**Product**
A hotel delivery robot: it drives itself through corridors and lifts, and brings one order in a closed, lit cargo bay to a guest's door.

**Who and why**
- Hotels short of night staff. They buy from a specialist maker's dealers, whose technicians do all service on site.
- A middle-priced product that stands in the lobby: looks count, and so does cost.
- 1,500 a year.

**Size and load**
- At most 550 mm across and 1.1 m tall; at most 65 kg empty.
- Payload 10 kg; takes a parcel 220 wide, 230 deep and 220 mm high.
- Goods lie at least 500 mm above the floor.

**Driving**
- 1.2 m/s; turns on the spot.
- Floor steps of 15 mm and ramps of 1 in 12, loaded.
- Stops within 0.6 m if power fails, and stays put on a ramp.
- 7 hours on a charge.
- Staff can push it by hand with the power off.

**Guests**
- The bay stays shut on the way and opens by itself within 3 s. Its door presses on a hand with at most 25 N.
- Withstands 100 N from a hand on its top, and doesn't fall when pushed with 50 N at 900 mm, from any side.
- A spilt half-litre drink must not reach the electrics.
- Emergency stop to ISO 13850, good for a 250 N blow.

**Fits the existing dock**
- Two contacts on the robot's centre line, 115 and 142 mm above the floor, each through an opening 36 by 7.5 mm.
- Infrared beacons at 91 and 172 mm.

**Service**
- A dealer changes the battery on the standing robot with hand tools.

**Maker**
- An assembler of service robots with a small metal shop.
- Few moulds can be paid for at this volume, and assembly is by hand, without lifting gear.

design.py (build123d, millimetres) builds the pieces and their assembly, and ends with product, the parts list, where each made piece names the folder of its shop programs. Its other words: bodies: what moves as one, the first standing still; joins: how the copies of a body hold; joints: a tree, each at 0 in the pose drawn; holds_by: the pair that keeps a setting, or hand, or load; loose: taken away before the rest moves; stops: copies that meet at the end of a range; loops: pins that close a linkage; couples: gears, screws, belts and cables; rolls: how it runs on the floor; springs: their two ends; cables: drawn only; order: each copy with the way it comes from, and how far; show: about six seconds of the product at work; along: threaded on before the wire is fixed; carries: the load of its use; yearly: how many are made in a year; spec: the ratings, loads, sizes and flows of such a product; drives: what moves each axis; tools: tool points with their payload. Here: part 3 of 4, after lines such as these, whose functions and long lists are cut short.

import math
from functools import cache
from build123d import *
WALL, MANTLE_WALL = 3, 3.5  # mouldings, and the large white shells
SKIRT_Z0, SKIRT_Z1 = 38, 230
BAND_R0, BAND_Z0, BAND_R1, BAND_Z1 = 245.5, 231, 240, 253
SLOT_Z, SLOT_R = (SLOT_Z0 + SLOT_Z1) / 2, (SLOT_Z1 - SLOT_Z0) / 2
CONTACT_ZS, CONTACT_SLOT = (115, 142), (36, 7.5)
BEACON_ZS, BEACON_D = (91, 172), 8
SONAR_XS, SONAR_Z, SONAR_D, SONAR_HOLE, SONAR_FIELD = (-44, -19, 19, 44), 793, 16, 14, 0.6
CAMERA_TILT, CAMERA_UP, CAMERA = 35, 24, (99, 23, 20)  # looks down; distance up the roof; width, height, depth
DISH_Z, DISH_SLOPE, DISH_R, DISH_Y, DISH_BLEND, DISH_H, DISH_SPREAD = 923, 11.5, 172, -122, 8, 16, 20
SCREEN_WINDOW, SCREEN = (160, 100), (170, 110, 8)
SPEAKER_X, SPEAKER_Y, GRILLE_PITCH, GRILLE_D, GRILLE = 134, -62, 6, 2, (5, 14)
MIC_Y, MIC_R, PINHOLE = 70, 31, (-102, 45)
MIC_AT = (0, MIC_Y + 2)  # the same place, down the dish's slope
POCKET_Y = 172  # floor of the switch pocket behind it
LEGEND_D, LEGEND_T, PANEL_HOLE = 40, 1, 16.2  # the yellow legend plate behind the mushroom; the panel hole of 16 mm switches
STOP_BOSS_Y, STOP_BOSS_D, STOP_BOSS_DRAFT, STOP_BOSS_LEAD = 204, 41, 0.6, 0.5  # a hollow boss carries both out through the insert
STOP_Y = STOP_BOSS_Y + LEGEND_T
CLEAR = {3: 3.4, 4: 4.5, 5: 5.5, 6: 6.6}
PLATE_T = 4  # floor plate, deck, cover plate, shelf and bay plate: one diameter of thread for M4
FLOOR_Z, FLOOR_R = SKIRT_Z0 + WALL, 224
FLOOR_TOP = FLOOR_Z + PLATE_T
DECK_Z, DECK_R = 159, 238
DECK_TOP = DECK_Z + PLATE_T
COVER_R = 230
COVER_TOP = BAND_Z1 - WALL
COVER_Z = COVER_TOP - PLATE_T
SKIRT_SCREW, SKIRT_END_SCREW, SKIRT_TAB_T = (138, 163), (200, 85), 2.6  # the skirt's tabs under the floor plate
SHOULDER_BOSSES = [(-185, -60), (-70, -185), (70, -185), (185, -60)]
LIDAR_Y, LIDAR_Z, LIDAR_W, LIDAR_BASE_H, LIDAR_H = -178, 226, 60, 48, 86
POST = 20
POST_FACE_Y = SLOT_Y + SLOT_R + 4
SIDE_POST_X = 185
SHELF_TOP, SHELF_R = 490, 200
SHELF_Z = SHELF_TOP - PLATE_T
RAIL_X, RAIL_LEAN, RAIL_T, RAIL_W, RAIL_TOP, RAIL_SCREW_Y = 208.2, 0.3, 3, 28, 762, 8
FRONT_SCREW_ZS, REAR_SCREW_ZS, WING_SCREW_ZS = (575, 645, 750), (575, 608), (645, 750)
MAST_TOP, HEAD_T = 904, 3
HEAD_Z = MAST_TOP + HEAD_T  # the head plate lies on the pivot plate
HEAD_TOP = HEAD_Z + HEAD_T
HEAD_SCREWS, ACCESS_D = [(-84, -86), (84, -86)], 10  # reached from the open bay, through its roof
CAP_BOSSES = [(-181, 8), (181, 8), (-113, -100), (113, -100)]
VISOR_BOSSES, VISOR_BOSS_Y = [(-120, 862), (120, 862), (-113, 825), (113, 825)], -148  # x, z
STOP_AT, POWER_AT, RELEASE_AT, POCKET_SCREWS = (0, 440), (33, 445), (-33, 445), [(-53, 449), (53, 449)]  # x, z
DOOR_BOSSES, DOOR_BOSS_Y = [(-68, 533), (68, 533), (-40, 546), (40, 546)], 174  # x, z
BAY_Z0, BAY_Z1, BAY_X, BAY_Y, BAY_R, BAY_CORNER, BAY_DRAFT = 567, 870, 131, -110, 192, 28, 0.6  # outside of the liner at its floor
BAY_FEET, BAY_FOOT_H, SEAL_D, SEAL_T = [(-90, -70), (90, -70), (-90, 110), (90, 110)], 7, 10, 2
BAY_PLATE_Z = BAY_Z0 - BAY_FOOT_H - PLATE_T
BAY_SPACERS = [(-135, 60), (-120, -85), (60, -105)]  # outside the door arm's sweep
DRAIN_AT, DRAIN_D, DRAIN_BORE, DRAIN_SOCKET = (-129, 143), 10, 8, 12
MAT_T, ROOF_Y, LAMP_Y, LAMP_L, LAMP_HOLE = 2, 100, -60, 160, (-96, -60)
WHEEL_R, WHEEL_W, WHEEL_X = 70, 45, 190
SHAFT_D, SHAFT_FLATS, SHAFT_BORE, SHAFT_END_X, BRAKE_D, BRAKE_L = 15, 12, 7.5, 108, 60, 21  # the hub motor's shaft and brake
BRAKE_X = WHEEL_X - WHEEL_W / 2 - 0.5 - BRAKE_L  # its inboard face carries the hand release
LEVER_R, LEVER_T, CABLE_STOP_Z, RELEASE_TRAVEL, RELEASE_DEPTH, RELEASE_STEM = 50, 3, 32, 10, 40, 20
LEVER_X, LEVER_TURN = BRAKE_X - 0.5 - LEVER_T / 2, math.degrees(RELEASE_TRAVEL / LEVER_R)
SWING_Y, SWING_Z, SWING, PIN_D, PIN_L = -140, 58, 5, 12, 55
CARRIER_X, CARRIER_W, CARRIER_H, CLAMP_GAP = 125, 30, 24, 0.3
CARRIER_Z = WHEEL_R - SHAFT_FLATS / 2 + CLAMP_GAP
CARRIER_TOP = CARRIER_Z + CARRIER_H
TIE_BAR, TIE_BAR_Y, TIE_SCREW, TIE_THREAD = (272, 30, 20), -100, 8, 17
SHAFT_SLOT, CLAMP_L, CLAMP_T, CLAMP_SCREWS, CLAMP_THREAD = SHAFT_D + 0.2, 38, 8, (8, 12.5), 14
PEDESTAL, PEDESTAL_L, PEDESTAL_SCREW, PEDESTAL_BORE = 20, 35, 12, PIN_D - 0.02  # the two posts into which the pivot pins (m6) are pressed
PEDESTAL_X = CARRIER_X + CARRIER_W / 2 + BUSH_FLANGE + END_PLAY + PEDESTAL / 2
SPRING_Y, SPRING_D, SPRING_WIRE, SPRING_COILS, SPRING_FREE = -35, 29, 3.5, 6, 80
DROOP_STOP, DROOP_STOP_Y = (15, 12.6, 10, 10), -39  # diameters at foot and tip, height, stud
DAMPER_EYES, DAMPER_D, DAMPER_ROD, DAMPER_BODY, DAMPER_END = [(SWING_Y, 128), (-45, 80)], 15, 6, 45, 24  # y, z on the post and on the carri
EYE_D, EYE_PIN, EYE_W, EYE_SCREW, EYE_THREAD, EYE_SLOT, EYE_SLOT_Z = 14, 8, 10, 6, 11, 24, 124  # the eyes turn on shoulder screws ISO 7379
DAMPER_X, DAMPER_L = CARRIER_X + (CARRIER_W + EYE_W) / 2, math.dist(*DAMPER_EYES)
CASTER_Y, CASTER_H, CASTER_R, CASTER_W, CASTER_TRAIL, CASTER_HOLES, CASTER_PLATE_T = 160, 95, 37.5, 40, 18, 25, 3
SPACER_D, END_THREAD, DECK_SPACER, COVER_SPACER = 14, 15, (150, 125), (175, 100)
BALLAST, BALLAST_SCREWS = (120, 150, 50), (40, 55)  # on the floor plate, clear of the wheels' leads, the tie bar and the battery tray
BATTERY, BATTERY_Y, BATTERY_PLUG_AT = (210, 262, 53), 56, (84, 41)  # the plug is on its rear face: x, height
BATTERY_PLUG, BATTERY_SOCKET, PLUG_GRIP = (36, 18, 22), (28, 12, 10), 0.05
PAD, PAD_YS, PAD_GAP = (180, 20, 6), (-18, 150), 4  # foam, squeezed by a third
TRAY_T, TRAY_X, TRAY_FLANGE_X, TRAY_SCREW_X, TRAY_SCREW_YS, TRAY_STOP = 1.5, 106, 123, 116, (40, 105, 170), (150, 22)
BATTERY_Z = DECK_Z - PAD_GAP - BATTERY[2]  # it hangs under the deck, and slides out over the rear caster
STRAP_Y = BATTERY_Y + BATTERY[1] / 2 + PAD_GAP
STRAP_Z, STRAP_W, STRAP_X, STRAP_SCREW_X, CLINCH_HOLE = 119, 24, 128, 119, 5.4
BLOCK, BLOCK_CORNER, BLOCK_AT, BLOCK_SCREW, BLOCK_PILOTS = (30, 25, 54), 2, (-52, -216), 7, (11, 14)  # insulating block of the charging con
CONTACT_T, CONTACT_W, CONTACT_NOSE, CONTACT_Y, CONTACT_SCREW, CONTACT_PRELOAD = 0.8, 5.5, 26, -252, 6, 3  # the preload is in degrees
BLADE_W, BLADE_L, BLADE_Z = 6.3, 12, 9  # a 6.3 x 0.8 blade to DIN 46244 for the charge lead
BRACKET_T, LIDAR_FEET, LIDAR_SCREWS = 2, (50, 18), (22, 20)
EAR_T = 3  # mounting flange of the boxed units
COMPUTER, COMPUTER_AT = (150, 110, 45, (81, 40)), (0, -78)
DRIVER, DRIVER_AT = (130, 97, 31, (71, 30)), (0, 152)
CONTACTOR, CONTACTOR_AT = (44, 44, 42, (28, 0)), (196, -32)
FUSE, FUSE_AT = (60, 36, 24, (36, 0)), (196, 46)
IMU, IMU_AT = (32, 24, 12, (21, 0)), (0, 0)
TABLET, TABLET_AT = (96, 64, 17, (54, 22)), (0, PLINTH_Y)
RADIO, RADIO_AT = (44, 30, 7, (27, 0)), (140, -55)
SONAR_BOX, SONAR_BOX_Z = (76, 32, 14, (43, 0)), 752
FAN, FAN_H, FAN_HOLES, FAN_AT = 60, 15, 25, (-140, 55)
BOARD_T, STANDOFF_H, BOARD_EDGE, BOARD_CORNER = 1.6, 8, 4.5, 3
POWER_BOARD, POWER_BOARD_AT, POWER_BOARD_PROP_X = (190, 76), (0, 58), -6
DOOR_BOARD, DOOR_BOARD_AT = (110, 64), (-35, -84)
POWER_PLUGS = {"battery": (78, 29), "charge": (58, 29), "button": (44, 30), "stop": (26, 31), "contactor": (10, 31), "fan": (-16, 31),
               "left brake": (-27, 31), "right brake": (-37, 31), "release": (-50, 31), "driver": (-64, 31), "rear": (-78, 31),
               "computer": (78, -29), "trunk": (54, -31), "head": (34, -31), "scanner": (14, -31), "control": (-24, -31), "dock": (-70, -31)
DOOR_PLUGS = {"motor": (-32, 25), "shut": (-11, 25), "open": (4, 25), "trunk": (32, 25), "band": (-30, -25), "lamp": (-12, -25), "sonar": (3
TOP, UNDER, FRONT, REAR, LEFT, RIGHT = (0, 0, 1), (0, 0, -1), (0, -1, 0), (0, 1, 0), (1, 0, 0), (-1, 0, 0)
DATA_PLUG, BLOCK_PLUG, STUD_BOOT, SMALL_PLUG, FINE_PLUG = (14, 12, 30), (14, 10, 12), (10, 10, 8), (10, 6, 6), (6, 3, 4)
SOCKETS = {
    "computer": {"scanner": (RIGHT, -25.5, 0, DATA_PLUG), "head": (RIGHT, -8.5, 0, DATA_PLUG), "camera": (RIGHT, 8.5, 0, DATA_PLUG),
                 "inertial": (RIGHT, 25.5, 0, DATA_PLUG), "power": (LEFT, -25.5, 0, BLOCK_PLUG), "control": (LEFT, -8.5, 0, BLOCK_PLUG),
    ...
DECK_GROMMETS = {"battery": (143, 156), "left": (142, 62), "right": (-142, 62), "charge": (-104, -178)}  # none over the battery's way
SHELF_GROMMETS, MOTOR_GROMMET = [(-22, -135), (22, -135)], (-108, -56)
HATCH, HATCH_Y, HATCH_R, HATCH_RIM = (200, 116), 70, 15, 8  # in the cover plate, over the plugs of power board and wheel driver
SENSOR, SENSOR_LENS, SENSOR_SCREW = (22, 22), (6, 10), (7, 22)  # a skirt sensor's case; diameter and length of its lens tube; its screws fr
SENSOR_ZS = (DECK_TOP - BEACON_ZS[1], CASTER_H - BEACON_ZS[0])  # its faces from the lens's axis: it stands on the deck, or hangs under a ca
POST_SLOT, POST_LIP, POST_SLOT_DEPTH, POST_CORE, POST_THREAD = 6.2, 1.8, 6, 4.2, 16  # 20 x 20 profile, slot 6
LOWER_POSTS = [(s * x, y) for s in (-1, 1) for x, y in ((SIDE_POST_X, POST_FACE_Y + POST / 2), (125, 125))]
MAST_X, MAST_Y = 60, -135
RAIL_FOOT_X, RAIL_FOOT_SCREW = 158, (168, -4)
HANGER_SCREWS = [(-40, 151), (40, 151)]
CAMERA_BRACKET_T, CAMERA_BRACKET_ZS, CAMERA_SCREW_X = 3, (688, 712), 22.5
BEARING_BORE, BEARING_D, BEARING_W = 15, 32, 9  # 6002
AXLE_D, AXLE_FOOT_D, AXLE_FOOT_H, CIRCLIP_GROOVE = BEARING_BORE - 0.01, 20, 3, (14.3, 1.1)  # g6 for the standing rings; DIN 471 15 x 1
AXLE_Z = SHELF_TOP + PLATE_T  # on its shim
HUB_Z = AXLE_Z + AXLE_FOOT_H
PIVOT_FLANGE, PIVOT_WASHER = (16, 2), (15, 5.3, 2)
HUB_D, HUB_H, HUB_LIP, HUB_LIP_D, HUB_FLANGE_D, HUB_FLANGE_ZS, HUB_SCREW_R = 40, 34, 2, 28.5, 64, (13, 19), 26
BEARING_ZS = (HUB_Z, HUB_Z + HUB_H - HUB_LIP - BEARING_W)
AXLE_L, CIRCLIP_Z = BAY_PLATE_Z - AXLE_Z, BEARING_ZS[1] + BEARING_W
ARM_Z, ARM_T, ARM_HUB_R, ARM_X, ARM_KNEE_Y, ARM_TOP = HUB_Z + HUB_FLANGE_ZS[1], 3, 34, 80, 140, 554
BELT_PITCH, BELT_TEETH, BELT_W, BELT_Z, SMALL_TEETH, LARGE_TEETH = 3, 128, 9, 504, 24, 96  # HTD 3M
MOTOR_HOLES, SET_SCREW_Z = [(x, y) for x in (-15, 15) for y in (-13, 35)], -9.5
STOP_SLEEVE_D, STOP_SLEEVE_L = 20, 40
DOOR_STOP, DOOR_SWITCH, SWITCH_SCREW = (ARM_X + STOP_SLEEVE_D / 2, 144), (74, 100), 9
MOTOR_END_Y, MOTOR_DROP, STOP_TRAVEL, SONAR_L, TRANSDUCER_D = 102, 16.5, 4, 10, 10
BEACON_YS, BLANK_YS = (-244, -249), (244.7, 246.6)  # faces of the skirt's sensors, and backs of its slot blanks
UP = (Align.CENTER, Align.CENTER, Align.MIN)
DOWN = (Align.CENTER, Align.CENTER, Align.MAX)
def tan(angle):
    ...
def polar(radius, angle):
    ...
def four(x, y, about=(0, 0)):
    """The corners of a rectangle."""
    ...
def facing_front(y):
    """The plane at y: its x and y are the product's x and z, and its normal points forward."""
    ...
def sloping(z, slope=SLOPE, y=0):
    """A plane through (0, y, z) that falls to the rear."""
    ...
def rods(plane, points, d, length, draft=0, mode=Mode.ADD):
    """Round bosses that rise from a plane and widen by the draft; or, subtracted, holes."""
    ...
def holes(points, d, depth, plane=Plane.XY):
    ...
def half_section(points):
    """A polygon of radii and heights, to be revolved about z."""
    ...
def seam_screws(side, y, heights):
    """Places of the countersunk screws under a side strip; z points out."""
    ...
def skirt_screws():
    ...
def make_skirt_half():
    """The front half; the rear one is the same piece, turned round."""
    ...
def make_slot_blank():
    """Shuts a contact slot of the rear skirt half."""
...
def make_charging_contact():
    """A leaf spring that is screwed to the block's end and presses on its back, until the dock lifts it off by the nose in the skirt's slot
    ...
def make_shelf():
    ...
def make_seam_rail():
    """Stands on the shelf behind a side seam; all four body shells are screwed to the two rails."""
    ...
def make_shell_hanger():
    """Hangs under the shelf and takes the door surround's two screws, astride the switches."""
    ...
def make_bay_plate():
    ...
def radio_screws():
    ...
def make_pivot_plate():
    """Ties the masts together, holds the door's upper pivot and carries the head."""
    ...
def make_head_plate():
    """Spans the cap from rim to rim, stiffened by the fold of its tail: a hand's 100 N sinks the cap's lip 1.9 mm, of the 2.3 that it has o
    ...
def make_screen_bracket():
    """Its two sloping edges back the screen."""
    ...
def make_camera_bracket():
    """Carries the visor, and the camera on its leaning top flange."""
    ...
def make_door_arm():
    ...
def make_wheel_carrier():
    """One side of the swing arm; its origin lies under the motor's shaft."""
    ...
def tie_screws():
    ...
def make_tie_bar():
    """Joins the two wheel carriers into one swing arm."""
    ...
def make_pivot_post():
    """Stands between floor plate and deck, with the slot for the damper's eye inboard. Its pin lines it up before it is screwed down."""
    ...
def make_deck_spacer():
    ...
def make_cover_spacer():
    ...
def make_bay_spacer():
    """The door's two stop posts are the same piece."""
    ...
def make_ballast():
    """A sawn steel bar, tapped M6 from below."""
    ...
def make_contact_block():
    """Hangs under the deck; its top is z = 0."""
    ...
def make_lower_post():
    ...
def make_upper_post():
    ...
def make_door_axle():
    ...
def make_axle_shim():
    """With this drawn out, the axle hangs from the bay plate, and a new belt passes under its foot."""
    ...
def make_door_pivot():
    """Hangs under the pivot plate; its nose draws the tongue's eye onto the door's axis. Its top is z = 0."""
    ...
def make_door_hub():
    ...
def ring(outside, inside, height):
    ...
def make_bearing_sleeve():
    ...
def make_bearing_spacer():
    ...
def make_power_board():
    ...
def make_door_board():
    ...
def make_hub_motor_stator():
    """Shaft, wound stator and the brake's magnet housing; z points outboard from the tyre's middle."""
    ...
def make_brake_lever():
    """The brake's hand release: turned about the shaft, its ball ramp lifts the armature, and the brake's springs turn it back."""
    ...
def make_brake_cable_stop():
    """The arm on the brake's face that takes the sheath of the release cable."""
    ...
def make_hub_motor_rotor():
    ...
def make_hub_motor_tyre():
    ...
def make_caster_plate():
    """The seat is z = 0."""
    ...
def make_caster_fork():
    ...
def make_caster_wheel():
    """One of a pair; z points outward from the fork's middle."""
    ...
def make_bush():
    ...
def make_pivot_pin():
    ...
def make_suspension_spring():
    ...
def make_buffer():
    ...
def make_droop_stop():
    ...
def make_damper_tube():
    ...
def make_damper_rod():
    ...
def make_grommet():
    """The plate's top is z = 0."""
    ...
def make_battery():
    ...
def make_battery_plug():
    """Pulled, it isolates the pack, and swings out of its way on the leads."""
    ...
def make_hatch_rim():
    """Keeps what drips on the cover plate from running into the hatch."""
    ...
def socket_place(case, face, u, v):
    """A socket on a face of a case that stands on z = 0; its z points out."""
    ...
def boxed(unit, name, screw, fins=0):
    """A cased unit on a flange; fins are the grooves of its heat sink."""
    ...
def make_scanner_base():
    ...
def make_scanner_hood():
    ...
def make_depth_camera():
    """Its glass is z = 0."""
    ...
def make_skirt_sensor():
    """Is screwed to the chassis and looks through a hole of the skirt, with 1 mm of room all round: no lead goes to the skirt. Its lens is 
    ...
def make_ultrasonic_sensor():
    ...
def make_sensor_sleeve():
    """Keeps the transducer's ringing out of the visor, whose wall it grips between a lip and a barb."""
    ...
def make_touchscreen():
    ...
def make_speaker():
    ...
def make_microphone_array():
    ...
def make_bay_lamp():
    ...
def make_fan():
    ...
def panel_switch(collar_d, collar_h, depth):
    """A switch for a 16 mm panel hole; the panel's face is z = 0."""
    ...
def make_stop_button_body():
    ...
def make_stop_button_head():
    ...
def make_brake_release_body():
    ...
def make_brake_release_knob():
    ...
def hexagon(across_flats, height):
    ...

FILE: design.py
def make_panel_nut():
    with BuildPart() as nut:
        add(hexagon(19, 3))
        holes([(0, 0)], 16, 3)
    return nut.part


def make_lock_nut():
    with BuildPart() as nut:
        revolve(half_section([(3, 0), (5, 0), (5.8, 0.6), (5.8, 4.6), (5, 5.2), (4.7, 5.2), (4, 7), (3, 7)]), Axis.Z)
        add(hexagon(10, 7), mode=Mode.INTERSECT)
    return nut.part


def make_clinch_nut():
    with BuildPart() as nut:
        Cylinder(7.9 / 2, 2, align=UP)
        Cylinder(CLINCH_HOLE / 2, 0.9, align=DOWN)
        Cylinder(2, 4, mode=Mode.SUBTRACT)
    return nut.part


def make_standoff():
    with BuildPart() as standoff:
        Cylinder(0.59 * 5.5, STANDOFF_H, align=UP)
        chamfer(standoff.edges().filter_by(GeomType.CIRCLE), 0.44)
        with BuildSketch():
            RegularPolygon(5.5 / 2, 6, major_radius=False, rotation=30)
        extrude(amount=STANDOFF_H, mode=Mode.INTERSECT)
        holes([(0, 0, STANDOFF_H - 6)], 3, 6)
        Cylinder(2.35 / 2, 0.75, align=DOWN)  # undercut
        rods(Plane.XY.offset(-6), [(0, 0)], 3, 5.25)
        chamfer(standoff.edges().group_by(Axis.Z)[0], 0.3)
    return standoff.part


def make_slot_nut():
    """The profile's face is z = 0. Its sprung ball bears on the slot's floor and keeps it where it is put."""
    half = [(2.9, -0.8), (2.9, -POST_LIP), (5.2, -POST_LIP), (5.2, -3.2), (3.2, -5.2)]
    with BuildPart() as nut:
        with BuildSketch(facing_front(2.5)):
            Polygon(*half[::-1], *[(-x, z) for x, z in half], align=None)
        extrude(amount=7.5, both=True)
        with Locations((0, 6.5, 1.75 - POST_SLOT_DEPTH)):
            Sphere(1.75)
        Cylinder(2.5, 12, mode=Mode.SUBTRACT)
    return nut.part


def make_limit_switch():
    """A light fork; the door arm's edge enters it from +x."""
    gap = ARM_Z - SHELF_TOP - 2.5
    with BuildPart() as switch:
        Box(8, 2 * SWITCH_SCREW + 7, EAR_T, align=UP)
        Box(7, 7, gap, align=UP)
        with Locations((5.5, 0, gap - 4)):
            Box(18, 7, ARM_T + 13, align=UP)
        with Locations((13, 0, gap)):
            Box(20, 7, ARM_T + 5, align=UP, mode=Mode.SUBTRACT)
        holes([(0, -SWITCH_SCREW), (0, SWITCH_SCREW)], CLEAR[3], EAR_T)
    return switch.part


def make_door_motor():
    """Worm gearbox 58 x 40, motor and Hall encoder; the mounting face is z = 0."""
    with BuildPart() as motor:
        with BuildSketch():
            with Locations((0, 11)):
                RectangleRounded(40, 58, 3)
        extrude(amount=-33)
        Cylinder(6.5, 1, align=UP)
        rods(facing_front(MOTOR_END_Y - 10), [(0, -MOTOR_DROP)], 31.5, MOTOR_END_Y - 49)
        rods(facing_front(MOTOR_END_Y), [(0, -MOTOR_DROP)], 26, 10)
        Cylinder(4.05, 60, mode=Mode.SUBTRACT)
        holes(MOTOR_HOLES, 4, 6, Plane.XY.offset(-6))
    return motor.part


def make_door_motor_shaft():
    with BuildPart() as shaft:
        rods(Plane.XY.offset(-29.9), [(0, 0)], 8, 44.9)
        chamfer(shaft.edges().filter_by(GeomType.CIRCLE), 0.4)
        with Locations((0, -7, 3)):
            Box(8, 8, 12, align=UP, mode=Mode.SUBTRACT)  # the flat for the set screw
    return shaft.part


def pitch_radius(teeth):
    return teeth * BELT_PITCH / (2 * math.pi)


def belt_centres():
    """The distance between the pulleys at which the belt is tight."""
    small, large, c = pitch_radius(SMALL_TEETH), pitch_radius(LARGE_TEETH), 100
    for _ in range(8):
        a = math.asin((large - small) / c)
        c = (BELT_TEETH * BELT_PITCH - large * (math.pi + 2 * a) - small * (math.pi - 2 * a)) / (2 * math.cos(a))
    return c


def belt_point(s, out):
    """The point s along the pitch line from the large pulley's +x side, and so far outside it."""
    small, large, c, length = pitch_radius(SMALL_TEETH), pitch_radius(LARGE_TEETH), belt_centres(), BELT_TEETH * BELT_PITCH
    s = (s + length / 2) % length - length / 2
    side, s, wrap = math.copysign(1, s), abs(s), math.pi / 2 + math.asin((large - small) / c)
    run = min(max(s - large * wrap, 0), c * math.sin(wrap))
    if length / 2 - s < small * (math.pi - wrap):
        turn = math.pi - (length / 2 - s) / small
        return (small + out) * math.cos(turn) - c, side * (small + out) * math.sin(turn)
    turn = min(s / large, wrap)
    return (large + out) * math.cos(turn) - run * math.sin(turn), side * ((large + out) * math.sin(turn) + run * math.cos(turn))


def make_door_belt():
    tooth = [(-0.85, -0.38), (-0.45, -1.5), (0.45, -1.5), (0.85, -0.38)]
    small, large, c = pitch_radius(SMALL_TEETH), pitch_radius(LARGE_TEETH), belt_centres()
    wrap = 90 + math.degrees(math.asin((large - small) / c))
    (ax, ay), (bx, by) = polar(large + 0.8, wrap), polar(small + 0.8, wrap)
    with BuildPart() as belt:
        with BuildSketch():
            with BuildLine():
                ThreePointArc((ax, -ay), (large + 0.8, 0), (ax, ay))
                Line((ax, ay), (bx - c, by))
                ThreePointArc((bx - c, by), (-c - small - 0.8, 0), (bx - c, -by))
                Line((bx - c, -by), (ax, -ay))
            make_face()
            Polygon(*[belt_point(k * BELT_PITCH + s, out) for k in range(BELT_TEETH) for s, out in tooth], align=None, mode=Mode.SUBTRACT)
        extrude(amount=BELT_W / 2, both=True)
    return belt.part


def toothed_disc(teeth):
    r, groove = pitch_radius(teeth), [(-0.95, -0.38), (-0.55, -1.6), (0.55, -1.6), (0.95, -0.38)]
    with BuildSketch() as disc:
        Polygon(*[polar(r + out, math.degrees((k * BELT_PITCH + s) / r)) for k in range(teeth) for s, out in groove], align=None)
    return disc.sketch


def make_motor_pulley():
    """The belt's middle is z = 0."""
    with BuildPart() as pulley:
        extrude(toothed_disc(SMALL_TEETH), 5, both=True)
        rods(Plane.XY, [(0, 0, -6), (0, 0, 5)], 26, 1)
        rods(Plane.XY, [(0, 0, -13)], 18, 7)
        Cylinder(4, 30, mode=Mode.SUBTRACT)
        holes([(0, SET_SCREW_Z)], 3, 10, Plane.XZ)
    return pulley.part


def make_door_pulley():
    with BuildPart() as pulley:
        extrude(toothed_disc(LARGE_TEETH), 6, both=True)
        Cylinder(HUB_D / 2, 12, mode=Mode.SUBTRACT)
        holes(hub_screws(), 4, 12, Plane.XY.offset(-6))
    return pulley.part


def make_circlip():
    with BuildPart() as clip:
        with BuildSketch():
            with Locations((0.4, 0)):
                Circle(9)
            with Locations((-9, -2.6), (-9, 2.6)):
                Circle(2)
                Circle(0.85, mode=Mode.SUBTRACT)
            Circle(CIRCLIP_GROOVE[0] / 2, mode=Mode.SUBTRACT)
            Rectangle(15, 1.6, align=(Align.MAX, Align.CENTER), mode=Mode.SUBTRACT)
        extrude(amount=1)
    return clip.part


def screw(d, length, head, key):
    """head: radii and heights from the shank round to the top; key: the socket across flats."""
    top = head[-1][1]
    with BuildPart() as solid:
        revolve(half_section([(0, -length), (0.38 * d, -length), (d / 2, 0.12 * d - length), *head, (0, top)]), Axis.Z)
        with Locations((0, 0, top - 0.4 * d)):
            add(hexagon(key, d), mode=Mode.SUBTRACT)
    return solid.part


def cap_screw(d, length, head_d, key):
    return screw(d, length, [(d / 2, 0), (head_d / 2, 0), (head_d / 2, 0.9 * d), (head_d / 2 - 0.1 * d, d)], key)


def button_screw(d, length, key):
    return screw(d, length, [(d / 2, 0), (0.95 * d, 0), (0.95 * d, 0.08 * d), (0.86 * d, 0.22 * d), (0.4 * d, 0.55 * d)], key)


def make_shoulder_screw():
    r = EYE_PIN / 2
    return screw(EYE_SCREW, EYE_THREAD, [(3, -2.5), (2.29, -2.5), (2.29, 0), (r, 0), (r, EYE_W), (6.5, EYE_W), (6.5, EYE_W + 5), (6, EYE_W + 5.5)], 4)


def make_tapping_screw():
    with BuildPart() as solid:
        revolve(half_section([(0, -13), (0.35, -13), (1.75, -10.2), (1.75, 0), (3.3, 0), (3.3, 1.7), (2.25, 2.9), (0, 2.9)]), Axis.Z)
        with Locations(Pos(0, 0, 1.4), Pos(0, 0, 1.4) * Rot(0, 0, 90)):
            Box(3.6, 0.8, 2, align=UP, mode=Mode.SUBTRACT)
    return solid.part


# ================================================================ Places
SIDES, ENDS = {"left": 1, "right": -1}, {"front": -1, "rear": 1}
FLIP, TURNED, ABOUT = Rot(180, 0, 0), Rot(0, 0, 90), Rot(0, 0, 180)


def above(z, points):
    return [Pos(x, y, z) for x, y in points]


def below(z, points):
    return [Pos(x, y, z) * FLIP for x, y in points]


def before(y, points):
    return [Pos(x, y, z) * Rot(90, 0, 0) for x, z in points]


def behind(y, points):
    return [Pos(x, y, z) * Rot(-90, 0, 0) for x, z in points]


BUSHES = [Pos(s * CARRIER_X + way * CARRIER_W / 2, SWING_Y, SWING_Z) * Rot(0, way * 90, 0) for s in SIDES.values() for way in (1, -1)]
SPRINGS = pairs(CARRIER_X, [SPRING_Y])
DAMPER_WAY = (Vector(0, *DAMPER_EYES[1]) - Vector(0, *DAMPER_EYES[0])).normalized()
DAMPER_TUBES, DAMPER_RODS = [[Plane((s * DAMPER_X, *eye), x_dir=LEFT, z_dir=DAMPER_WAY * way).location for s in SIDES.values()]
                             for eye, way in zip(DAMPER_EYES, (1, -1))]
WHEELS = [Pos(s * WHEEL_X, 0, WHEEL_R) * Rot(0, s * 90, 0) for s in SIDES.values()]
CASTERS = [Pos(0, s * CASTER_Y, CASTER_H) * Rot(0, 0, 180) for s in ENDS.values()]
CONTACT_TAIL_X = BLOCK_AT[0] - BLOCK[0] / 2 - CONTACT_T
MOTOR = Pos(-belt_centres(), 0, SHELF_Z)
MOTOR_PULLEY = Pos(-belt_centres(), 0, BELT_Z)
SLOT_SCREWS = [(s * SIDE_POST_X, SLOT_Z) for s in (-1, 1)]
MAST_SCREWS = [(s * MAST_X, z) for s in (-1, 1) for z in CAMERA_BRACKET_ZS]
STRAP_SCREWS = pairs(STRAP_SCREW_X, [STRAP_Z])
PANEL_NUTS = before(STOP_BOSS_Y - WALL, [STOP_AT]) + before(POCKET_Y - WALL, [POWER_AT, RELEASE_AT])
SKIRT_SENSORS = [Pos(0, y, z) * Rot(90, 0, 0) for y, z in zip(BEACON_YS, BEACON_ZS)]
UNDER_DISH = sloping(DISH_Z, DISH_SLOPE).offset(-WALL).location
SPEAKERS = [UNDER_DISH * Pos(s * SPEAKER_X, SPEAKER_Y - 0.7) for s in SIDES.values()]
UNITS = {"computer": (COMPUTER, Pos(*COMPUTER_AT, DECK_TOP)), "driver": (DRIVER, Pos(*DRIVER_AT, DECK_TOP)),
         "contactor": (CONTACTOR, Pos(*CONTACTOR_AT, DECK_TOP) * TURNED), "fuse": (FUSE, Pos(*FUSE_AT, DECK_TOP) * TURNED),
         "inertial": (IMU, Pos(*IMU_AT, DECK_TOP)), "scanner": ((LIDAR_W, LIDAR_W, LIDAR_BASE_H), Pos(0, LIDAR_Y, LIDAR_Z)),
         "tablet": (TABLET, Pos(*TABLET_AT, HEAD_TOP + TRAY_T)), "sonar": (SONAR_BOX, before(VISOR_BOSS_Y, [(0, SONAR_BOX_Z)])[0])}

# Every screw, by kind and by the joint that it makes. All machine screws, and the set screws, are bought with a locking patch.
SCREWS = {
    "Cap screw M6x35": {
        "tie bar": above(CARRIER_TOP + TIE_BAR[2], tie_screws())},
    "Shoulder screw": {
        f"{side} damper {end}": [Pos(s * (DAMPER_X - way * EYE_W / 2), *eye) * Rot(0, s * way * 90, 0)]
        for side, s in SIDES.items() for end, eye, way in zip(("tube", "rod"), DAMPER_EYES, (-1, 1))},
    "Cap screw M6x16": {
        "deck spacers": below(FLOOR_Z, deck_spacers()),
        "ballast": below(FLOOR_Z, four(*BALLAST_SCREWS)),
        "deck": above(DECK_TOP, base_posts()),
        "cover spacers": below(DECK_Z, four(*COVER_SPACER)),
        "cover": above(COVER_TOP, four(*COVER_SPACER)),
        "shelf": below(SHELF_Z, BAY_SPACERS + door_stops() + [(0, 0)]),
        "bay plate": above(BAY_PLATE_Z + PLATE_T, BAY_SPACERS + [(0, 0)])},
    "Cap screw M5x16": {
        **{f"{side} clamp": below(CARRIER_Z - CLAMP_GAP - CLAMP_T, four(*CLAMP_SCREWS, (s * CARRIER_X, 0))) for side, s in SIDES.items()},
        "pivot posts": below(FLOOR_Z, pivot_post_screws()),
        "post feet": below(COVER_Z, LOWER_POSTS),
        "post heads": [Pos(x, y, SHELF_TOP + RAIL_T * (abs(x) == SIDE_POST_X)) for x, y in LOWER_POSTS],
        "mast feet": below(SHELF_Z, masts()),
        "mast heads": above(HEAD_Z, masts()),
        "pivot": above(HEAD_Z + PIVOT_WASHER[2], [(0, 0)])},
    "Nylon patch screw M5x10": {
        "bridge": below(FLOOR_Z, bridge_screws())},
    "Nylon patch screw M5x8": {
        **{f"{end} caster": below(CASTER_H - CASTER_PLATE_T, four(CASTER_HOLES, CASTER_HOLES, (0, s * CASTER_Y))) for end, s in ENDS.items()},
        "face": before(VISOR_BOSS_Y, MAST_SCREWS),
        "slot": before(POST_FACE_Y - WALL, SLOT_SCREWS)},
    "Nylon patch screw M4x10": {
        "battery": behind(STRAP_Y + PLATE_T, STRAP_SCREWS),
        "head": below(MAST_TOP, HEAD_SCREWS),
        "liner": above(BAY_Z0 - BAY_FOOT_H + WALL + SEAL_T, BAY_FEET)},
    "Nylon patch screw M4x8": {
        "band": above(BAND_Z1, band_screws()),
        "hanger": above(SHELF_TOP, HANGER_SCREWS),
        "rails": above(SHELF_TOP + RAIL_T, [(s * RAIL_FOOT_SCREW[0], RAIL_FOOT_SCREW[1]) for s in (-1, 1)]),
        "pocket": behind(POCKET_Y, POCKET_SCREWS),
        "skirt": below(FLOOR_Z - SKIRT_TAB_T, skirt_screws()),
        "deck units": above(DECK_TOP + EAR_T, deck_unit_screws()),
        "scanner bracket": above(DECK_TOP + BRACKET_T, four(*LIDAR_FEET, (0, LIDAR_Y))),
        "door motor": [MOTOR * p for p in above(PLATE_T, MOTOR_HOLES)],
        "tray": below(DECK_Z - TRAY_T, pairs(TRAY_SCREW_X, TRAY_SCREW_YS))},
    "Button screw M3x16": {
        **{f"{end} sensor": below(BEACON_ZS[0] + SENSOR_ZS[0], [p for p in sensor_screws(0) if p[1] * s > 0]) for end, s in ENDS.items()},
        "upper sensors": above(BEACON_ZS[1] + SENSOR_ZS[1], sensor_screws(1))},
    "Button screw M3x8": {
        "screen computer": above(HEAD_TOP + TRAY_T + EAR_T, ears(TABLET, TABLET_AT))},
    "Button screw M4x20": {
        "fan": above(COVER_TOP + FAN_H, four(FAN_HOLES, FAN_HOLES, FAN_AT)),
        "hub": above(ARM_Z + ARM_T, hub_screws())},
    "Button screw M3x6": {
        "scanner": below(LIDAR_Z - BRACKET_T, four(*LIDAR_SCREWS, (0, LIDAR_Y))),
        "inertial unit": above(DECK_TOP + EAR_T, ears(IMU, IMU_AT)),
        "power board": above(DECK_TOP + STANDOFF_H + BOARD_T, board_screws(POWER_BOARD, POWER_BOARD_AT)),
        "door board": above(SHELF_TOP + STANDOFF_H + BOARD_T, board_screws(DOOR_BOARD, DOOR_BOARD_AT)),
        "switches": above(SHELF_TOP + EAR_T, switch_screws()),
        "radios": above(HEAD_TOP + EAR_T, radio_screws()),
        "camera": [camera_plane().location * p for p in below(-WALL - CAMERA[2] - CAMERA_BRACKET_T, [(-CAMERA_SCREW_X, 0), (CAMERA_SCREW_X, 0)])],
        "sonar controller": before(VISOR_BOSS_Y - EAR_T, ears(SONAR_BOX, (0, SONAR_BOX_Z)))},
    "Countersunk screw M3x8": {
        "rear seams": [p for s in (-1, 1) for p in seam_screws(s, RAIL_SCREW_Y, REAR_SCREW_ZS + WING_SCREW_ZS)],
        "front seams": [p for s in (-1, 1) for p in seam_screws(s, -RAIL_SCREW_Y, FRONT_SCREW_ZS)]},
    "Tapping screw": {
        "contacts": [Pos(CONTACT_TAIL_X, BLOCK_AT[1] + s * CONTACT_SCREW, z) * Rot(0, -90, 0) for s in (-1, 1) for z in CONTACT_ZS],
        "contact block": above(DECK_TOP, block_screws()),
        "shoulder": below(COVER_Z, SHOULDER_BOSSES),
        "leaf": before(DOOR_BOSS_Y - ARM_T, DOOR_BOSSES),
        "cap": below(HEAD_Z, CAP_BOSSES),
        "visor": behind(VISOR_BOSS_Y + CAMERA_BRACKET_T, VISOR_BOSSES)},
}


def spread(piece, places):
    return [place * piece for place in places]


def screw_places(kind):
    return [place for group in SCREWS[kind].values() for place in group]


if __name__ == "__main__":
    BOTH_WAYS = [Location(), ABOUT]
    assembly = Compound(children=[
        *spread(make_skirt_half(), BOTH_WAYS),  # Skirt half
        Location() * make_light_band(),  # Light band-1
        Location() * make_shoulder(),  # Shoulder-1
        Location() * make_front_shell(),  # Front shell-1
        Location() * make_rear_shell(),  # Rear shell-1
        Location() * make_door_surround(),  # Door surround-1
        Location() * make_left_wing(),  # Left side cover-1
        Location() * make_right_wing(),  # Right side cover-1
        *spread(make_side_strip(), [p * TURNED for p in BOTH_WAYS]),  # Side strip
        Location() * make_visor(),  # Visor-1
        Location() * make_top_cap(),  # Top cap-1
        Location() * make_door_leaf(),  # Door leaf-1
        Location() * make_stop_cover(),  # Switch cover-1
        Location() * make_bay_liner(),  # Bay liner-1
        Pos(0, 0, BAY_Z1) * make_bay_roof(),  # Bay roof-1
        Pos(0, 0, BAY_Z0 + WALL) * make_bay_mat(),  # Bay mat-1
        Pos(0, 0, FLOOR_Z) * make_floor_plate(),  # Floor plate-1
        Pos(0, 0, DECK_Z) * make_deck(),  # Deck-1
        Pos(0, 0, COVER_Z) * make_cover_plate(),  # Cover plate-1
        *spread(make_deck_spacer(), above(FLOOR_TOP, deck_spacers())),  # Deck spacer
        Pos(0, 0, FLOOR_TOP) * make_ballast(),  # Ballast-1
        *spread(make_cover_spacer(), above(DECK_TOP, four(*COVER_SPACER))),  # Cover spacer
        *spread(make_caster_bridge(), [Pos(0, 0, FLOOR_TOP) * p for p in BOTH_WAYS]),  # Caster bridge
        *spread(make_caster_plate(), CASTERS),  # Caster plate
        *spread(make_caster_fork(), CASTERS),  # Caster fork
        *spread(make_caster_wheel(), [p * Pos(0, CASTER_TRAIL, CASTER_R - CASTER_H) * Rot(0, a, 0) for p in CASTERS for a in (90, -90)]),  # Caster wheel
        *spread(make_hub_motor_stator(), WHEELS),  # Hub motor stator
        *spread(make_brake_lever(), above(WHEEL_R, pairs(LEVER_X, [0]))),  # Brake lever
        *spread(make_brake_cable_stop(), above(WHEEL_R, pairs(LEVER_X, [0]))),  # Brake cable stop
        *spread(make_hub_motor_rotor(), WHEELS),  # Hub motor rotor
        *spread(make_hub_motor_tyre(), WHEELS),  # Tyre
        *spread(make_wheel_carrier(), above(CARRIER_Z, pairs(CARRIER_X, [0]))),  # Wheel carrier
        *spread(make_shaft_clamp(), above(CARRIER_Z - CLAMP_GAP - CLAMP_T, pairs(CARRIER_X, [0]))),  # Shaft clamp
        *spread(make_bush(), BUSHES),  # Bush
        Pos(0, 0, CARRIER_TOP) * make_tie_bar(),  # Tie bar-1
        *spread(make_pivot_post(), [p * Pos(PEDESTAL_X, s * SWING_Y, FLOOR_TOP) for p, s in zip(BOTH_WAYS, SIDES.values())]),  # Pivot post
        *spread(make_pivot_pin(), [Pos(s * (PEDESTAL_X + PEDESTAL / 2), SWING_Y, SWING_Z) * Rot(0, -s * 90, 0) for s in SIDES.values()]),  # Pivot pin
        *spread(make_suspension_spring(), above(CARRIER_TOP, SPRINGS)),  # Suspension spring
        *spread(make_damper_tube(), DAMPER_TUBES),  # Damper tube
        *spread(make_damper_rod(), DAMPER_RODS),  # Damper rod
        *spread(make_buffer(), above(CARRIER_TOP, SPRINGS) + below(DECK_Z - TRAY_T, SPRINGS)),  # Buffer
        *spread(make_lock_nut(), above(DECK_TOP, SPRINGS)),  # Lock nut
        *spread(make_droop_stop(), above(FLOOR_TOP, pairs(CARRIER_X, [DROOP_STOP_Y]))),  # Droop stop
        Location() * make_battery_tray(),  # Battery tray-1
        Pos(0, BATTERY_Y, BATTERY_Z) * make_battery(),  # Battery-1
        Pos(0, BATTERY_Y, BATTERY_Z) * behind(BATTERY[1] / 2, [BATTERY_PLUG_AT])[0] * make_battery_plug(),  # Battery plug-1
        *spread(make_battery_pad(), before(STRAP_Y, [(0, STRAP_Z)]) + below(DECK_Z, [(0, y) for y in PAD_YS])),  # Battery pad
        behind(STRAP_Y, [(0, STRAP_Z)])[0] * make_battery_strap(),  # Battery strap-1
        *spread(make_clinch_nut(), before(STRAP_Y - TRAY_T, STRAP_SCREWS) + above(HEAD_TOP, HEAD_SCREWS)),  # Clinch nut
        Pos(*BLOCK_AT, DECK_Z) * make_contact_block(),  # Contact block-1
        *spread(make_charging_contact(), [Pos(0, 0, z) for z in CONTACT_ZS]),  # Charging contact
        *spread(make_skirt_sensor(), SKIRT_SENSORS),  # Docking sensor
        *spread(make_skirt_sensor(), [ABOUT * p for p in SKIRT_SENSORS]),  # Rear sensor

        *spread(make_slot_blank(), [behind(y, [(0, z)])[0] for y, z in zip(BLANK_YS, CONTACT_ZS)]),  # Slot blank
        Pos(0, LIDAR_Y, DECK_TOP) * make_scanner_bracket(),  # Scanner bracket-1
        UNITS["scanner"][1] * make_scanner_base(),  # Lidar base-1
        Pos(0, LIDAR_Y, LIDAR_Z + LIDAR_BASE_H) * make_scanner_hood(),  # Lidar head-1
        UNITS["computer"][1] * boxed(COMPUTER, "computer", 4, 17),  # Navigation computer-1
        UNITS["driver"][1] * boxed(DRIVER, "driver", 4, 14),  # Wheel driver-1
        UNITS["contactor"][1] * boxed(CONTACTOR, "contactor", 4),  # Contactor-1
        UNITS["fuse"][1] * boxed(FUSE, "fuse", 4),  # Main fuse-1
        UNITS["inertial"][1] * boxed(IMU, "inertial", 3),  # Inertial unit-1
        Pos(*POWER_BOARD_AT, DECK_TOP + STANDOFF_H) * make_power_board(),  # Power board-1
        Pos(*DOOR_BOARD_AT, SHELF_TOP + STANDOFF_H) * make_door_board(),  # Door board-1
        *spread(make_standoff(), above(DECK_TOP, board_screws(POWER_BOARD, POWER_BOARD_AT)) + above(SHELF_TOP, board_screws(DOOR_BOARD, DOOR_BOARD_AT))),  # Standoff
        *spread(make_grommet(), above(DECK_TOP, DECK_GROMMETS.values()) + above(SHELF_TOP, SHELF_GROMMETS + [MOTOR_GROMMET])),  # Grommet
        Pos(0, 0, COVER_Z) * ring(2 * COVER_R + 4, 2 * COVER_R, PLATE_T),  # LED strip-1
        Pos(*FAN_AT, COVER_TOP) * make_fan(),  # Fan-1
        Pos(0, HATCH_Y, COVER_TOP) * make_hatch_rim(),  # Hatch rim-1
        *spread(make_lower_post(), above(COVER_TOP, LOWER_POSTS)),  # Lower post
        *spread(make_upper_post(), above(SHELF_TOP, masts())),  # Upper post
        *spread(make_slot_nut(), before(POST_FACE_Y, SLOT_SCREWS) + before(MAST_Y - POST / 2, MAST_SCREWS)),  # Slot nut
        Pos(0, 0, SHELF_Z) * make_shelf(),  # Shelf-1
        Pos(0, 0, SHELF_Z) * make_shell_hanger(),  # Shell hanger-1
        Location() * make_gutter(),  # Gutter-1
        Pos(*DRAIN_AT, SKIRT_Z0) * ring(DRAIN_D, DRAIN_BORE, SHELF_TOP - SKIRT_Z0),  # Drain tube-1
        *spread(make_seam_rail(), [Pos(0, 0, SHELF_TOP) * p for p in BOTH_WAYS]),  # Seam rail
        Pos(0, 0, SHELF_TOP) * make_axle_shim(),  # Axle shim-1
        Pos(0, 0, AXLE_Z) * make_door_axle(),  # Door axle-1
        Pos(0, 0, MAST_TOP) * make_door_pivot(),  # Door pivot-1
        Pos(0, 0, MAST_TOP) * make_pivot_plate(),  # Pivot plate-1
        Pos(0, 0, HEAD_Z) * ring(*PIVOT_WASHER),  # Pivot washer-1
        Pos(0, 0, HUB_Z) * make_door_hub(),  # Door hub-1
        *spread(ring(20.4, BEARING_BORE, BEARING_W), [Pos(0, 0, z) for z in BEARING_ZS]),  # Bearing inner ring
        *spread(ring(BEARING_D, 20.6, BEARING_W), [Pos(0, 0, z) for z in BEARING_ZS]),  # Bearing outer ring
        Pos(0, 0, HUB_Z + BEARING_W) * make_bearing_sleeve(),  # Bearing sleeve-1
        Pos(0, 0, HUB_Z + BEARING_W) * make_bearing_spacer(),  # Bearing spacer-1
        Pos(0, 0, CIRCLIP_Z + 0.05) * make_circlip(),  # Circlip-1
        Pos(0, 0, ARM_Z) * make_door_arm(),  # Door arm-1
        Pos(0, 0, BELT_Z) * make_door_pulley(),  # Door pulley-1
        Pos(0, 0, BELT_Z) * make_door_belt(),  # Door belt-1
        MOTOR * make_door_motor(),  # Door motor-1
        MOTOR * make_door_motor_shaft(),  # Door motor shaft-1
        MOTOR_PULLEY * make_motor_pulley(),  # Motor pulley-1
        MOTOR_PULLEY * before(-7, [(0, SET_SCREW_Z)])[0] * screw(3, 4, [(1.5, 0)], 1.5),  # Set screw-1
        *spread(make_limit_switch(), [Pos(0, 0, SHELF_TOP) * p for p in door_ends(*DOOR_SWITCH)]),  # Limit switch
        *spread(make_bay_spacer(), above(SHELF_TOP, BAY_SPACERS)),  # Bay spacer
        *spread(make_bay_spacer(), above(SHELF_TOP, door_stops())),  # Stop post
        *spread(ring(STOP_SLEEVE_D, SPACER_D - 1, STOP_SLEEVE_L), above(SHELF_TOP, door_stops())),  # Stop sleeve
        Pos(0, 0, BAY_PLATE_Z) * make_bay_plate(),  # Bay plate-1
        *spread(ring(SEAL_D, 4.1, SEAL_T), above(BAY_Z0 - BAY_FOOT_H + WALL, BAY_FEET)),  # Sealing washer
        Pos(0, LAMP_Y, BAY_Z1) * make_bay_lamp(),  # Bay lamp-1
        Pos(0, 0, HEAD_Z) * make_head_plate(),  # Head plate-1
        Pos(*TABLET_AT, HEAD_TOP) * make_screen_bracket(),  # Screen bracket-1
        UNITS["tablet"][1] * boxed(TABLET, "tablet", 3),  # Screen computer-1
        screen_plane().offset(-WALL).location * make_touchscreen(),  # Touchscreen-1
        Pos(*RADIO_AT, HEAD_TOP) * TURNED * boxed(RADIO, "radio", 3),  # Network radio-1
        Pos(-RADIO_AT[0], RADIO_AT[1], HEAD_TOP) * ABOUT * TURNED * boxed(RADIO, "radio", 3),  # Lift radio-1
        *spread(make_speaker(), SPEAKERS),  # Speaker
        UNDER_DISH * Pos(*MIC_AT) * make_microphone_array(),  # Microphone array-1
        Location() * make_camera_bracket(),  # Camera bracket-1
        camera_plane().offset(-WALL).location * make_depth_camera(),  # Depth camera-1
        UNITS["sonar"][1] * boxed(SONAR_BOX, "sonar", 3),  # Sonar controller-1
        *spread(make_ultrasonic_sensor(), sonar_places()),  # Ultrasonic sensor
        *spread(make_sensor_sleeve(), sonar_places()),  # Sensor sleeve
        behind(STOP_BOSS_Y, [STOP_AT])[0] * ring(LEGEND_D, PANEL_HOLE, LEGEND_T),  # Legend plate-1
        behind(STOP_Y, [STOP_AT])[0] * make_stop_button_body(),  # Emergency stop body-1
        behind(STOP_Y, [STOP_AT])[0] * make_stop_button_head(),  # Emergency stop head-1
        behind(POCKET_Y, [POWER_AT])[0] * panel_switch(18, 2, 24),  # Power button-1
        behind(POCKET_Y, [RELEASE_AT])[0] * make_brake_release_body(),  # Brake release body-1
        behind(POCKET_Y, [RELEASE_AT])[0] * make_brake_release_knob(),  # Brake release knob-1
        *spread(make_panel_nut(), PANEL_NUTS),  # Panel nut
        *spread(cap_screw(6, 35, 10, 5), screw_places("Cap screw M6x35")),  # Cap screw M6x35
        *spread(make_shoulder_screw(), screw_places("Shoulder screw")),  # Shoulder screw
        *spread(cap_screw(6, 16, 10, 5), screw_places("Cap screw M6x16")),  # Cap screw M6x16
        *spread(cap_screw(5, 16, 8.5, 4), screw_places("Cap screw M5x16")),  # Cap screw M5x16
        *spread(button_screw(5, 10, 3), screw_places("Nylon patch screw M5x10")),  # Nylon patch screw M5x10
        *spread(button_screw(5, 8, 3), screw_places("Nylon patch screw M5x8")),  # Nylon patch screw M5x8
        *spread(button_screw(4, 10, 2.5), screw_places("Nylon patch screw M4x10")),  # Nylon patch screw M4x10
        *spread(button_screw(4, 8, 2.5), screw_places("Nylon patch screw M4x8")),  # Nylon patch screw M4x8
        *spread(button_screw(4, 20, 2.5), screw_places("Button screw M4x20")),  # Button screw M4x20
        *spread(button_screw(3, 16, 2), screw_places("Button screw M3x16")),  # Button screw M3x16
        *spread(button_screw(3, 8, 2), screw_places("Button screw M3x8")),  # Button screw M3x8
        *spread(button_screw(3, 6, 2), screw_places("Button screw M3x6")),  # Button screw M3x6
        *spread(screw(3, 8, [(1.5, -1.86), (3.36, 0)], 2), screw_places("Countersunk screw M3x8")),  # Countersunk screw M3x8
        *spread(make_tapping_screw(), screw_places("Tapping screw")),  # Tapping screw
    ])


# ================================================================ Product
def made(folder, material, finish, **more):
    return {"folder": folder, "material": material, "finish": finish, **more}


def bought(name, material, finish, grams, **more):
    return {"bought": name, "material": material, "finish": finish, "grams": grams, **more}


def threads(d, z0, z1, points=((0, 0),), male=False):
    pitch = {3: 0.5, 4: 0.7, 5: 0.8, 6: 1, 16: 1}[d]
    return [{"male": male, "d": d, "pitch": pitch, "from": [x, y, z0], "to": [x, y, z1]} for x, y in points]


def copies(name, *numbers):
    return [f"{name}-{k}" for k in numbers]


def screws(*groups):
    """The names of the screws of these joints."""
    return [f"{kind}-{k + 1}" for kind, joints in SCREWS.items()
            for k, group in enumerate(name for name, places in joints.items() for _ in places) if group in groups]


def put(names, way, travel=60):
    return {"put": [names] if isinstance(names, str) else names, "from": list(way), "travel": travel}


def fasten(*groups, via=()):
    """Steps that drive the screws of these joints, each along its own axis; via is the further way out."""
    places = [place for joints in SCREWS.values() for name, group in joints.items() if name in groups for place in group]
    ways = {}
    for name, place in zip(screws(*groups), places):
        ways.setdefault(tuple(round(v, 4) + 0.0 for v in place.z_axis.direction), []).append(name)
    return [{"put": names, "path": [[22 * v for v in way], *via]} for way, names in ways.items()]


def unit(name, *steps):
    return {"group": name, "steps": list(steps)}


def cable(d, *corners, start=("frame",), end="frame", finish="black rubber", radius=None):
    """A cable along straight runs, with bends of 3.3 diameters' radius unless given; start names the bodies that carry its first points."""
    points = [Vector(c) for c in corners]
    ways = [(b - a).normalized() for a, b in zip(points, points[1:])]
    through = [(points[0], ways[0])]
    for corner, a, b in zip(points[1:], ways, ways[1:]):
        back = (radius or 3.3 * d) * tan(a.get_angle(b) / 2)
        through += [(corner - a * back, a), (corner + b * back, b)]
    through.append((points[-1], ways[-1]))
    bodies = [*start, *["frame"] * (len(through) - len(start) - 1), end]
    return {"d": d, "finish": finish, "through": [[on, [round(v, 2) for v in p], [round(v, 3) for v in way]] for on, (p, way) in zip(bodies, through)]}


def hop(d, a, b, z, *via, **more):
    """A cable that rises from one socket, crosses at the height z and drops into another."""
    return cable(d, a, (*a[:2], z), *[(*p, z) for p in via], (*b[:2], z), b, **more)


def plug(name, socket, out=0):
    """Where the lead leaves the plug in a unit's socket, or a point so much further out."""
    (case, place), (face, u, v, size) = UNITS[name], SOCKETS[name][socket]
    return tuple((place * socket_place(case, face, u, v) * Pos(0, 0, size[2] + out)).position)


def computer_lead(socket, z, out=15):
    """Out of a plug in the computer's side, and up to the height z."""
    return plug("computer", socket), plug("computer", socket, out), over(plug("computer", socket, out), z)


def power_plug(name):
    return POWER_BOARD_AT[0] + POWER_PLUGS[name][0], POWER_BOARD_AT[1] + POWER_PLUGS[name][1], DECK_TOP + STANDOFF_H + BOARD_T


def door_plug(name):
    return DOOR_BOARD_AT[0] + DOOR_PLUGS[name][0], DOOR_BOARD_AT[1] + DOOR_PLUGS[name][1], SHELF_TOP + STANDOFF_H + BOARD_T


def lane(grommet, x, y, *heights):
    """Points on an upright run through a grommet, x and y off its middle."""
    return [(grommet[0] + x, grommet[1] + y, z) for z in heights]


def over(point, z):
    return *point[:2], z


def down_to(point, z):
    return over(point, z), point


def wheel_cables(side):
    """Phases and encoder out of the hollow shaft, and the brake's lead; their free runs under the battery follow the swing arm."""
    s, grommet, brake_x = SIDES[side], DECK_GROMMETS[side], BRAKE_X + BRAKE_L / 2
    return [cable(6, (s * SHAFT_END_X, 0, WHEEL_R), (s * 75, 0, WHEEL_R), (s * 75, grommet[1] + 4, WHEEL_R), *lane(grommet, -2 * s, 4, WHEEL_R, 227),
                  *down_to(plug("driver", side), 227), start=["swing arm"]),
            cable(3, (s * brake_x, BRAKE_D / 2, WHEEL_R), (s * brake_x, 95, WHEEL_R), (s * brake_x, 95, 105), *lane(grommet, 5.5 * s, 1, 105, 192),
                  (s * 150, 94, 192), (s * 60, 45, 192), *down_to(power_plug(f"{side} brake"), 192), start=["swing arm"])]


def release_cables(side):
    """A brake's release cable: its sheath, whose bows follow the swing arm, and in it the wire from lever to knob."""
    s, x, z = SIDES[side], RELEASE_AT[0] + 2.5 * SIDES[side], RELEASE_AT[1] + 2
    lever, stop = [(s * LEVER_X, LEVER_R, WHEEL_R + up) for up in (0, CABLE_STOP_Z)]
    way = [over(stop, 108), *lane(DECK_GROMMETS[side], s, -6.5, 150, 183), (s * 60, 50, 268), (x, 50, z)]
    return [cable(5, stop, *way, (x, POCKET_Y - RELEASE_DEPTH, z), start=["swing arm"] * 3, radius=40),
            cable(1.5, lever, *way, (x, POCKET_Y - RELEASE_STEM, z), start=[f"{side} brake lever", "swing arm", "swing arm"], end="brake release",
                  finish="steel", radius=40)]


def power_cables():
    """The 5 mm leads are single cores of 6 mm2; the 6 mm lead has two of 1.25 mm2."""
    red, grommet, charge = {"finish": "red rubber"}, DECK_GROMMETS["battery"], DECK_GROMMETS["charge"]

    def from_pack(x, y, up, top):
        """Out of the plug's side, and in a bow round the pack's corner."""
        at, z = BATTERY_Y + (BATTERY[1] + BATTERY_PLUG[2]) / 2 + x, BATTERY_Z + BATTERY_PLUG_AT[1] + up
        return (BATTERY_PLUG_AT[0] + BATTERY_PLUG[0] / 2, at, z), (STRAP_X + 4 + x, at, z), *lane(grommet, x, y, z, top)

    blade = CONTACT_TAIL_X + CONTACT_T / 2 - BLADE_L
    return [
        cable(5, *from_pack(3, -2, -4, 213), (195, 125, 213), *down_to(plug("fuse", "plus in"), 213), **red),
        cable(5, *from_pack(-3, -2, -4, 213), (150, 90, 213), *down_to(plug("fuse", "minus in"), 213)),
        cable(3, *from_pack(0, 5, 4, 207), (105, 130, 207), (105, 0, 207), *computer_lead("battery", 207, 30)[::-1]),
        hop(5, plug("fuse", "plus out"), plug("contactor", "in"), 231, **red),
        hop(5, plug("contactor", "out"), plug("driver", "plus"), 239, **red),
        hop(5, plug("fuse", "minus out"), plug("driver", "minus"), 233),
        hop(6, plug("fuse", "logic"), power_plug("battery"), 220, (95, 25), **red),
        hop(4, power_plug("contactor"), plug("contactor", "coil"), 226),
        hop(3, power_plug("driver"), plug("driver", "logic"), 218),
        cable(4, *computer_lead("power", 214, 45), *down_to(power_plug("computer"), 214)),
        *[cable(2.5, (blade, BLOCK_AT[1], z + BLADE_Z), (blade - 14, BLOCK_AT[1], z + BLADE_Z), *lane(charge, x, -3, z, 214), (x - 140, -110, 214),
                (x - 140, 8, 214), *lane(power_plug("charge"), x / 2, 0, 214, power_plug("charge")[2]), **(red if x > 0 else {}))
          for x, z in zip((-3, 3), CONTACT_ZS)],
    ]


def base_cables():
    charge, right = DECK_GROMMETS["charge"], DECK_GROMMETS["right"]
    (low, high), (low_z, high_z) = [y + SENSOR_LENS[1] + SENSOR[1] for y in BEACON_YS], BEACON_ZS
    scanner_z = plug("scanner", "data")[2]
    return [
        *wheel_cables("left"), *wheel_cables("right"), *release_cables("left"), *release_cables("right"),
        cable(3, *computer_lead("control", 220), *down_to(power_plug("control"), 220)),
        cable(4, *computer_lead("driver", 231), *down_to(plug("driver", "bus"), 231)),
        cable(3, *computer_lead("inertial", 219), *down_to(plug("inertial", "usb"), 219)),
        cable(4, *computer_lead("scanner", scanner_z), plug("scanner", "data", 18), plug("scanner", "data")),
        cable(3, plug("scanner", "power"), *down_to(power_plug("scanner"), scanner_z)),
        cable(2, (0, low, low_z), (0, low + 10, low_z), (-80, low + 10, low_z), *lane(charge, 3, 4, 125, 219), (-132, -110, 219), (-132, -20, 219),
              *down_to(power_plug("dock"), 219)),
        cable(2, (0, high, high_z), (0, -142, high_z), (0, -142, 214), *down_to(power_plug("dock"), 214)),
        cable(2, (0, -low, low_z), (0, -low - 10, low_z), (-85, -low - 10, low_z), *lane(right, 57, -3, low_z), *lane(right, 6, -3, low_z, 180),
              (-105, 62, 180), *down_to(power_plug("rear"), 187)),  # clipped under the tray
        cable(2, (0, -high, high_z), (0, -high - 10, high_z), (0, -high - 10, 204), (-80, 170, 204), *down_to(power_plug("rear"), 204)),
    ]


def trunk_cables():
    rise_a, rise_b = SHELF_GROMMETS
    camera = camera_plane().from_local_coords((-CAMERA[0] / 2, 0, -WALL - CAMERA[2] / 2))
    fan = (FAN_AT[0] + FAN / 2, FAN_AT[1], COVER_TOP + 11)

    def to_head(socket, side):
        """A bow in front of the masts lets the head lift far enough to be unplugged."""
        x, y, z = plug("tablet", socket, 16)
        return (x, y, 575), (x + 12 * side, -165, 600), (x + 75 * side, -165, 612), (x + 75 * side, -165, 642), (x + 12 * side, -165, 650), \
            (x, y, 668), (x, y, z), plug("tablet", socket)

    def to_pocket(name, at, depth, face=POCKET_Y):
        return cable(3.5, power_plug(name), over(power_plug(name), 390), (at[0], 105, at[1]), (at[0], face - depth, at[1]))

    return [
        cable(5, power_plug("trunk"), over(power_plug("trunk"), 345), *lane(rise_b, -3, 2, 440, 538), *down_to(door_plug("trunk"), 538)),
        cable(4, power_plug("head"), over(power_plug("head"), 338), *lane(rise_b, 3, -3, 432), *to_head("power", 1)),
        to_pocket("stop", STOP_AT, 30, STOP_Y), to_pocket("button", POWER_AT, 24), to_pocket("release", (RELEASE_AT[0], RELEASE_AT[1] - 4), RELEASE_DEPTH),
        cable(4, *computer_lead("head", 232), *lane((-50, 28), 0, 0, 232, 340), *lane(rise_a, 3, -3, 432), *to_head("data", -1)),
        cable(4, *computer_lead("camera", 226), *lane((-60, 34), 0, 0, 226, 340), *lane(rise_a, -3, -3, 432, 560), (-40, camera.Y, 590),
              (-82, camera.Y, 760), (-82, camera.Y, camera.Z), camera),
        cable(3, (-COVER_R - 1, 0, COVER_Z), (-COVER_R - 1, 0, COVER_Z - 11), *lane((-80, 38), 0, 0, COVER_Z - 11, 350), *lane(rise_a, -3, 3, 442, 524),
              *down_to(door_plug("band"), 524)),
        cable(2, power_plug("fan"), over(power_plug("fan"), fan[2]), (fan[0] + 15, *fan[1:]), fan),
    ]


def upper_cables():
    motor_x, motor_z, switch_z, lamp_z = -belt_centres(), SHELF_Z - MOTOR_DROP, SHELF_TOP + 5, BAY_Z1 - 3
    shut, opened = [[(p * Pos(x, 0, switch_z)).position for x in (-3.5, -16)] for p in door_ends(*DOOR_SWITCH)]
    fold_z, screen = HEAD_TOP + TRAY_T + TABLET[2] + 3, screen_plane().from_local_coords((0, -40, -WALL - SCREEN[2]))
    sonars = [(p * Pos(0, 0, -SONAR_L)).position for p in sonar_places()]
    mic = (UNDER_DISH * Pos(0, MIC_Y - MIC_R - 3, -1)).position
    radio_x, radio_z = RADIO_AT[0] - RADIO[1] / 2 - FINE_PLUG[2], HEAD_TOP + RADIO[2] / 2
    return [
        cable(4, (motor_x, MOTOR_END_Y, motor_z), (motor_x, MOTOR_END_Y + 16, motor_z), (-55, MOTOR_END_Y + 16, motor_z), (-55, MOTOR_GROMMET[1], motor_z),
              *lane(MOTOR_GROMMET, 0, 0, motor_z, 530), *down_to(door_plug("motor"), 530)),
        cable(2, *shut, (-122, 50, switch_z), (-122, -40, switch_z), (-112, -45, 526), *down_to(door_plug("shut"), 526)),
        cable(2, *opened, (42, -84, switch_z), (36, -84, 526), *down_to(door_plug("open"), 526)),
        cable(2, door_plug("lamp"), over(door_plug("lamp"), 535), (-42, -124, 548), (-42, -124, BAY_Z1 + 14), (-60, LAMP_Y, BAY_Z1 + 14),
              (*LAMP_HOLE, BAY_Z1 + 14), (*LAMP_HOLE, lamp_z), (-LAMP_L / 2, LAMP_Y, lamp_z)),
        cable(3, door_plug("sonar"), over(door_plug("sonar"), 520), *down_to(plug("sonar", "bus"), 560)),
        *[cable(2, p, *down_to(plug("sonar", k), SONAR_Z)) for k, p in enumerate(sonars)],
        cable(1, plug("tablet", "screen"), plug("tablet", "screen", 4), over(plug("tablet", "screen", 4), fold_z), (0, screen.Y, fold_z), screen),  # folded
        cable(1.6, plug("tablet", "microphones"), (12, 12, radio_z), mic),
        *[cable(2, plug("tablet", f"{side} radio"), plug("tablet", f"{side} radio", 14), (s * 85, -34, radio_z), (s * 105, RADIO_AT[1], radio_z),
                (s * radio_x, RADIO_AT[1], radio_z)) for side, s in SIDES.items()],
        *[cable(2, plug("tablet", f"{side} speaker"), plug("tablet", f"{side} speaker", 8), (s * 85, -40, HEAD_TOP + 10), (place * Pos(-11 * s, 0, -5)).position)
          for (side, s), place in zip(SIDES.items(), SPEAKERS)],
    ]
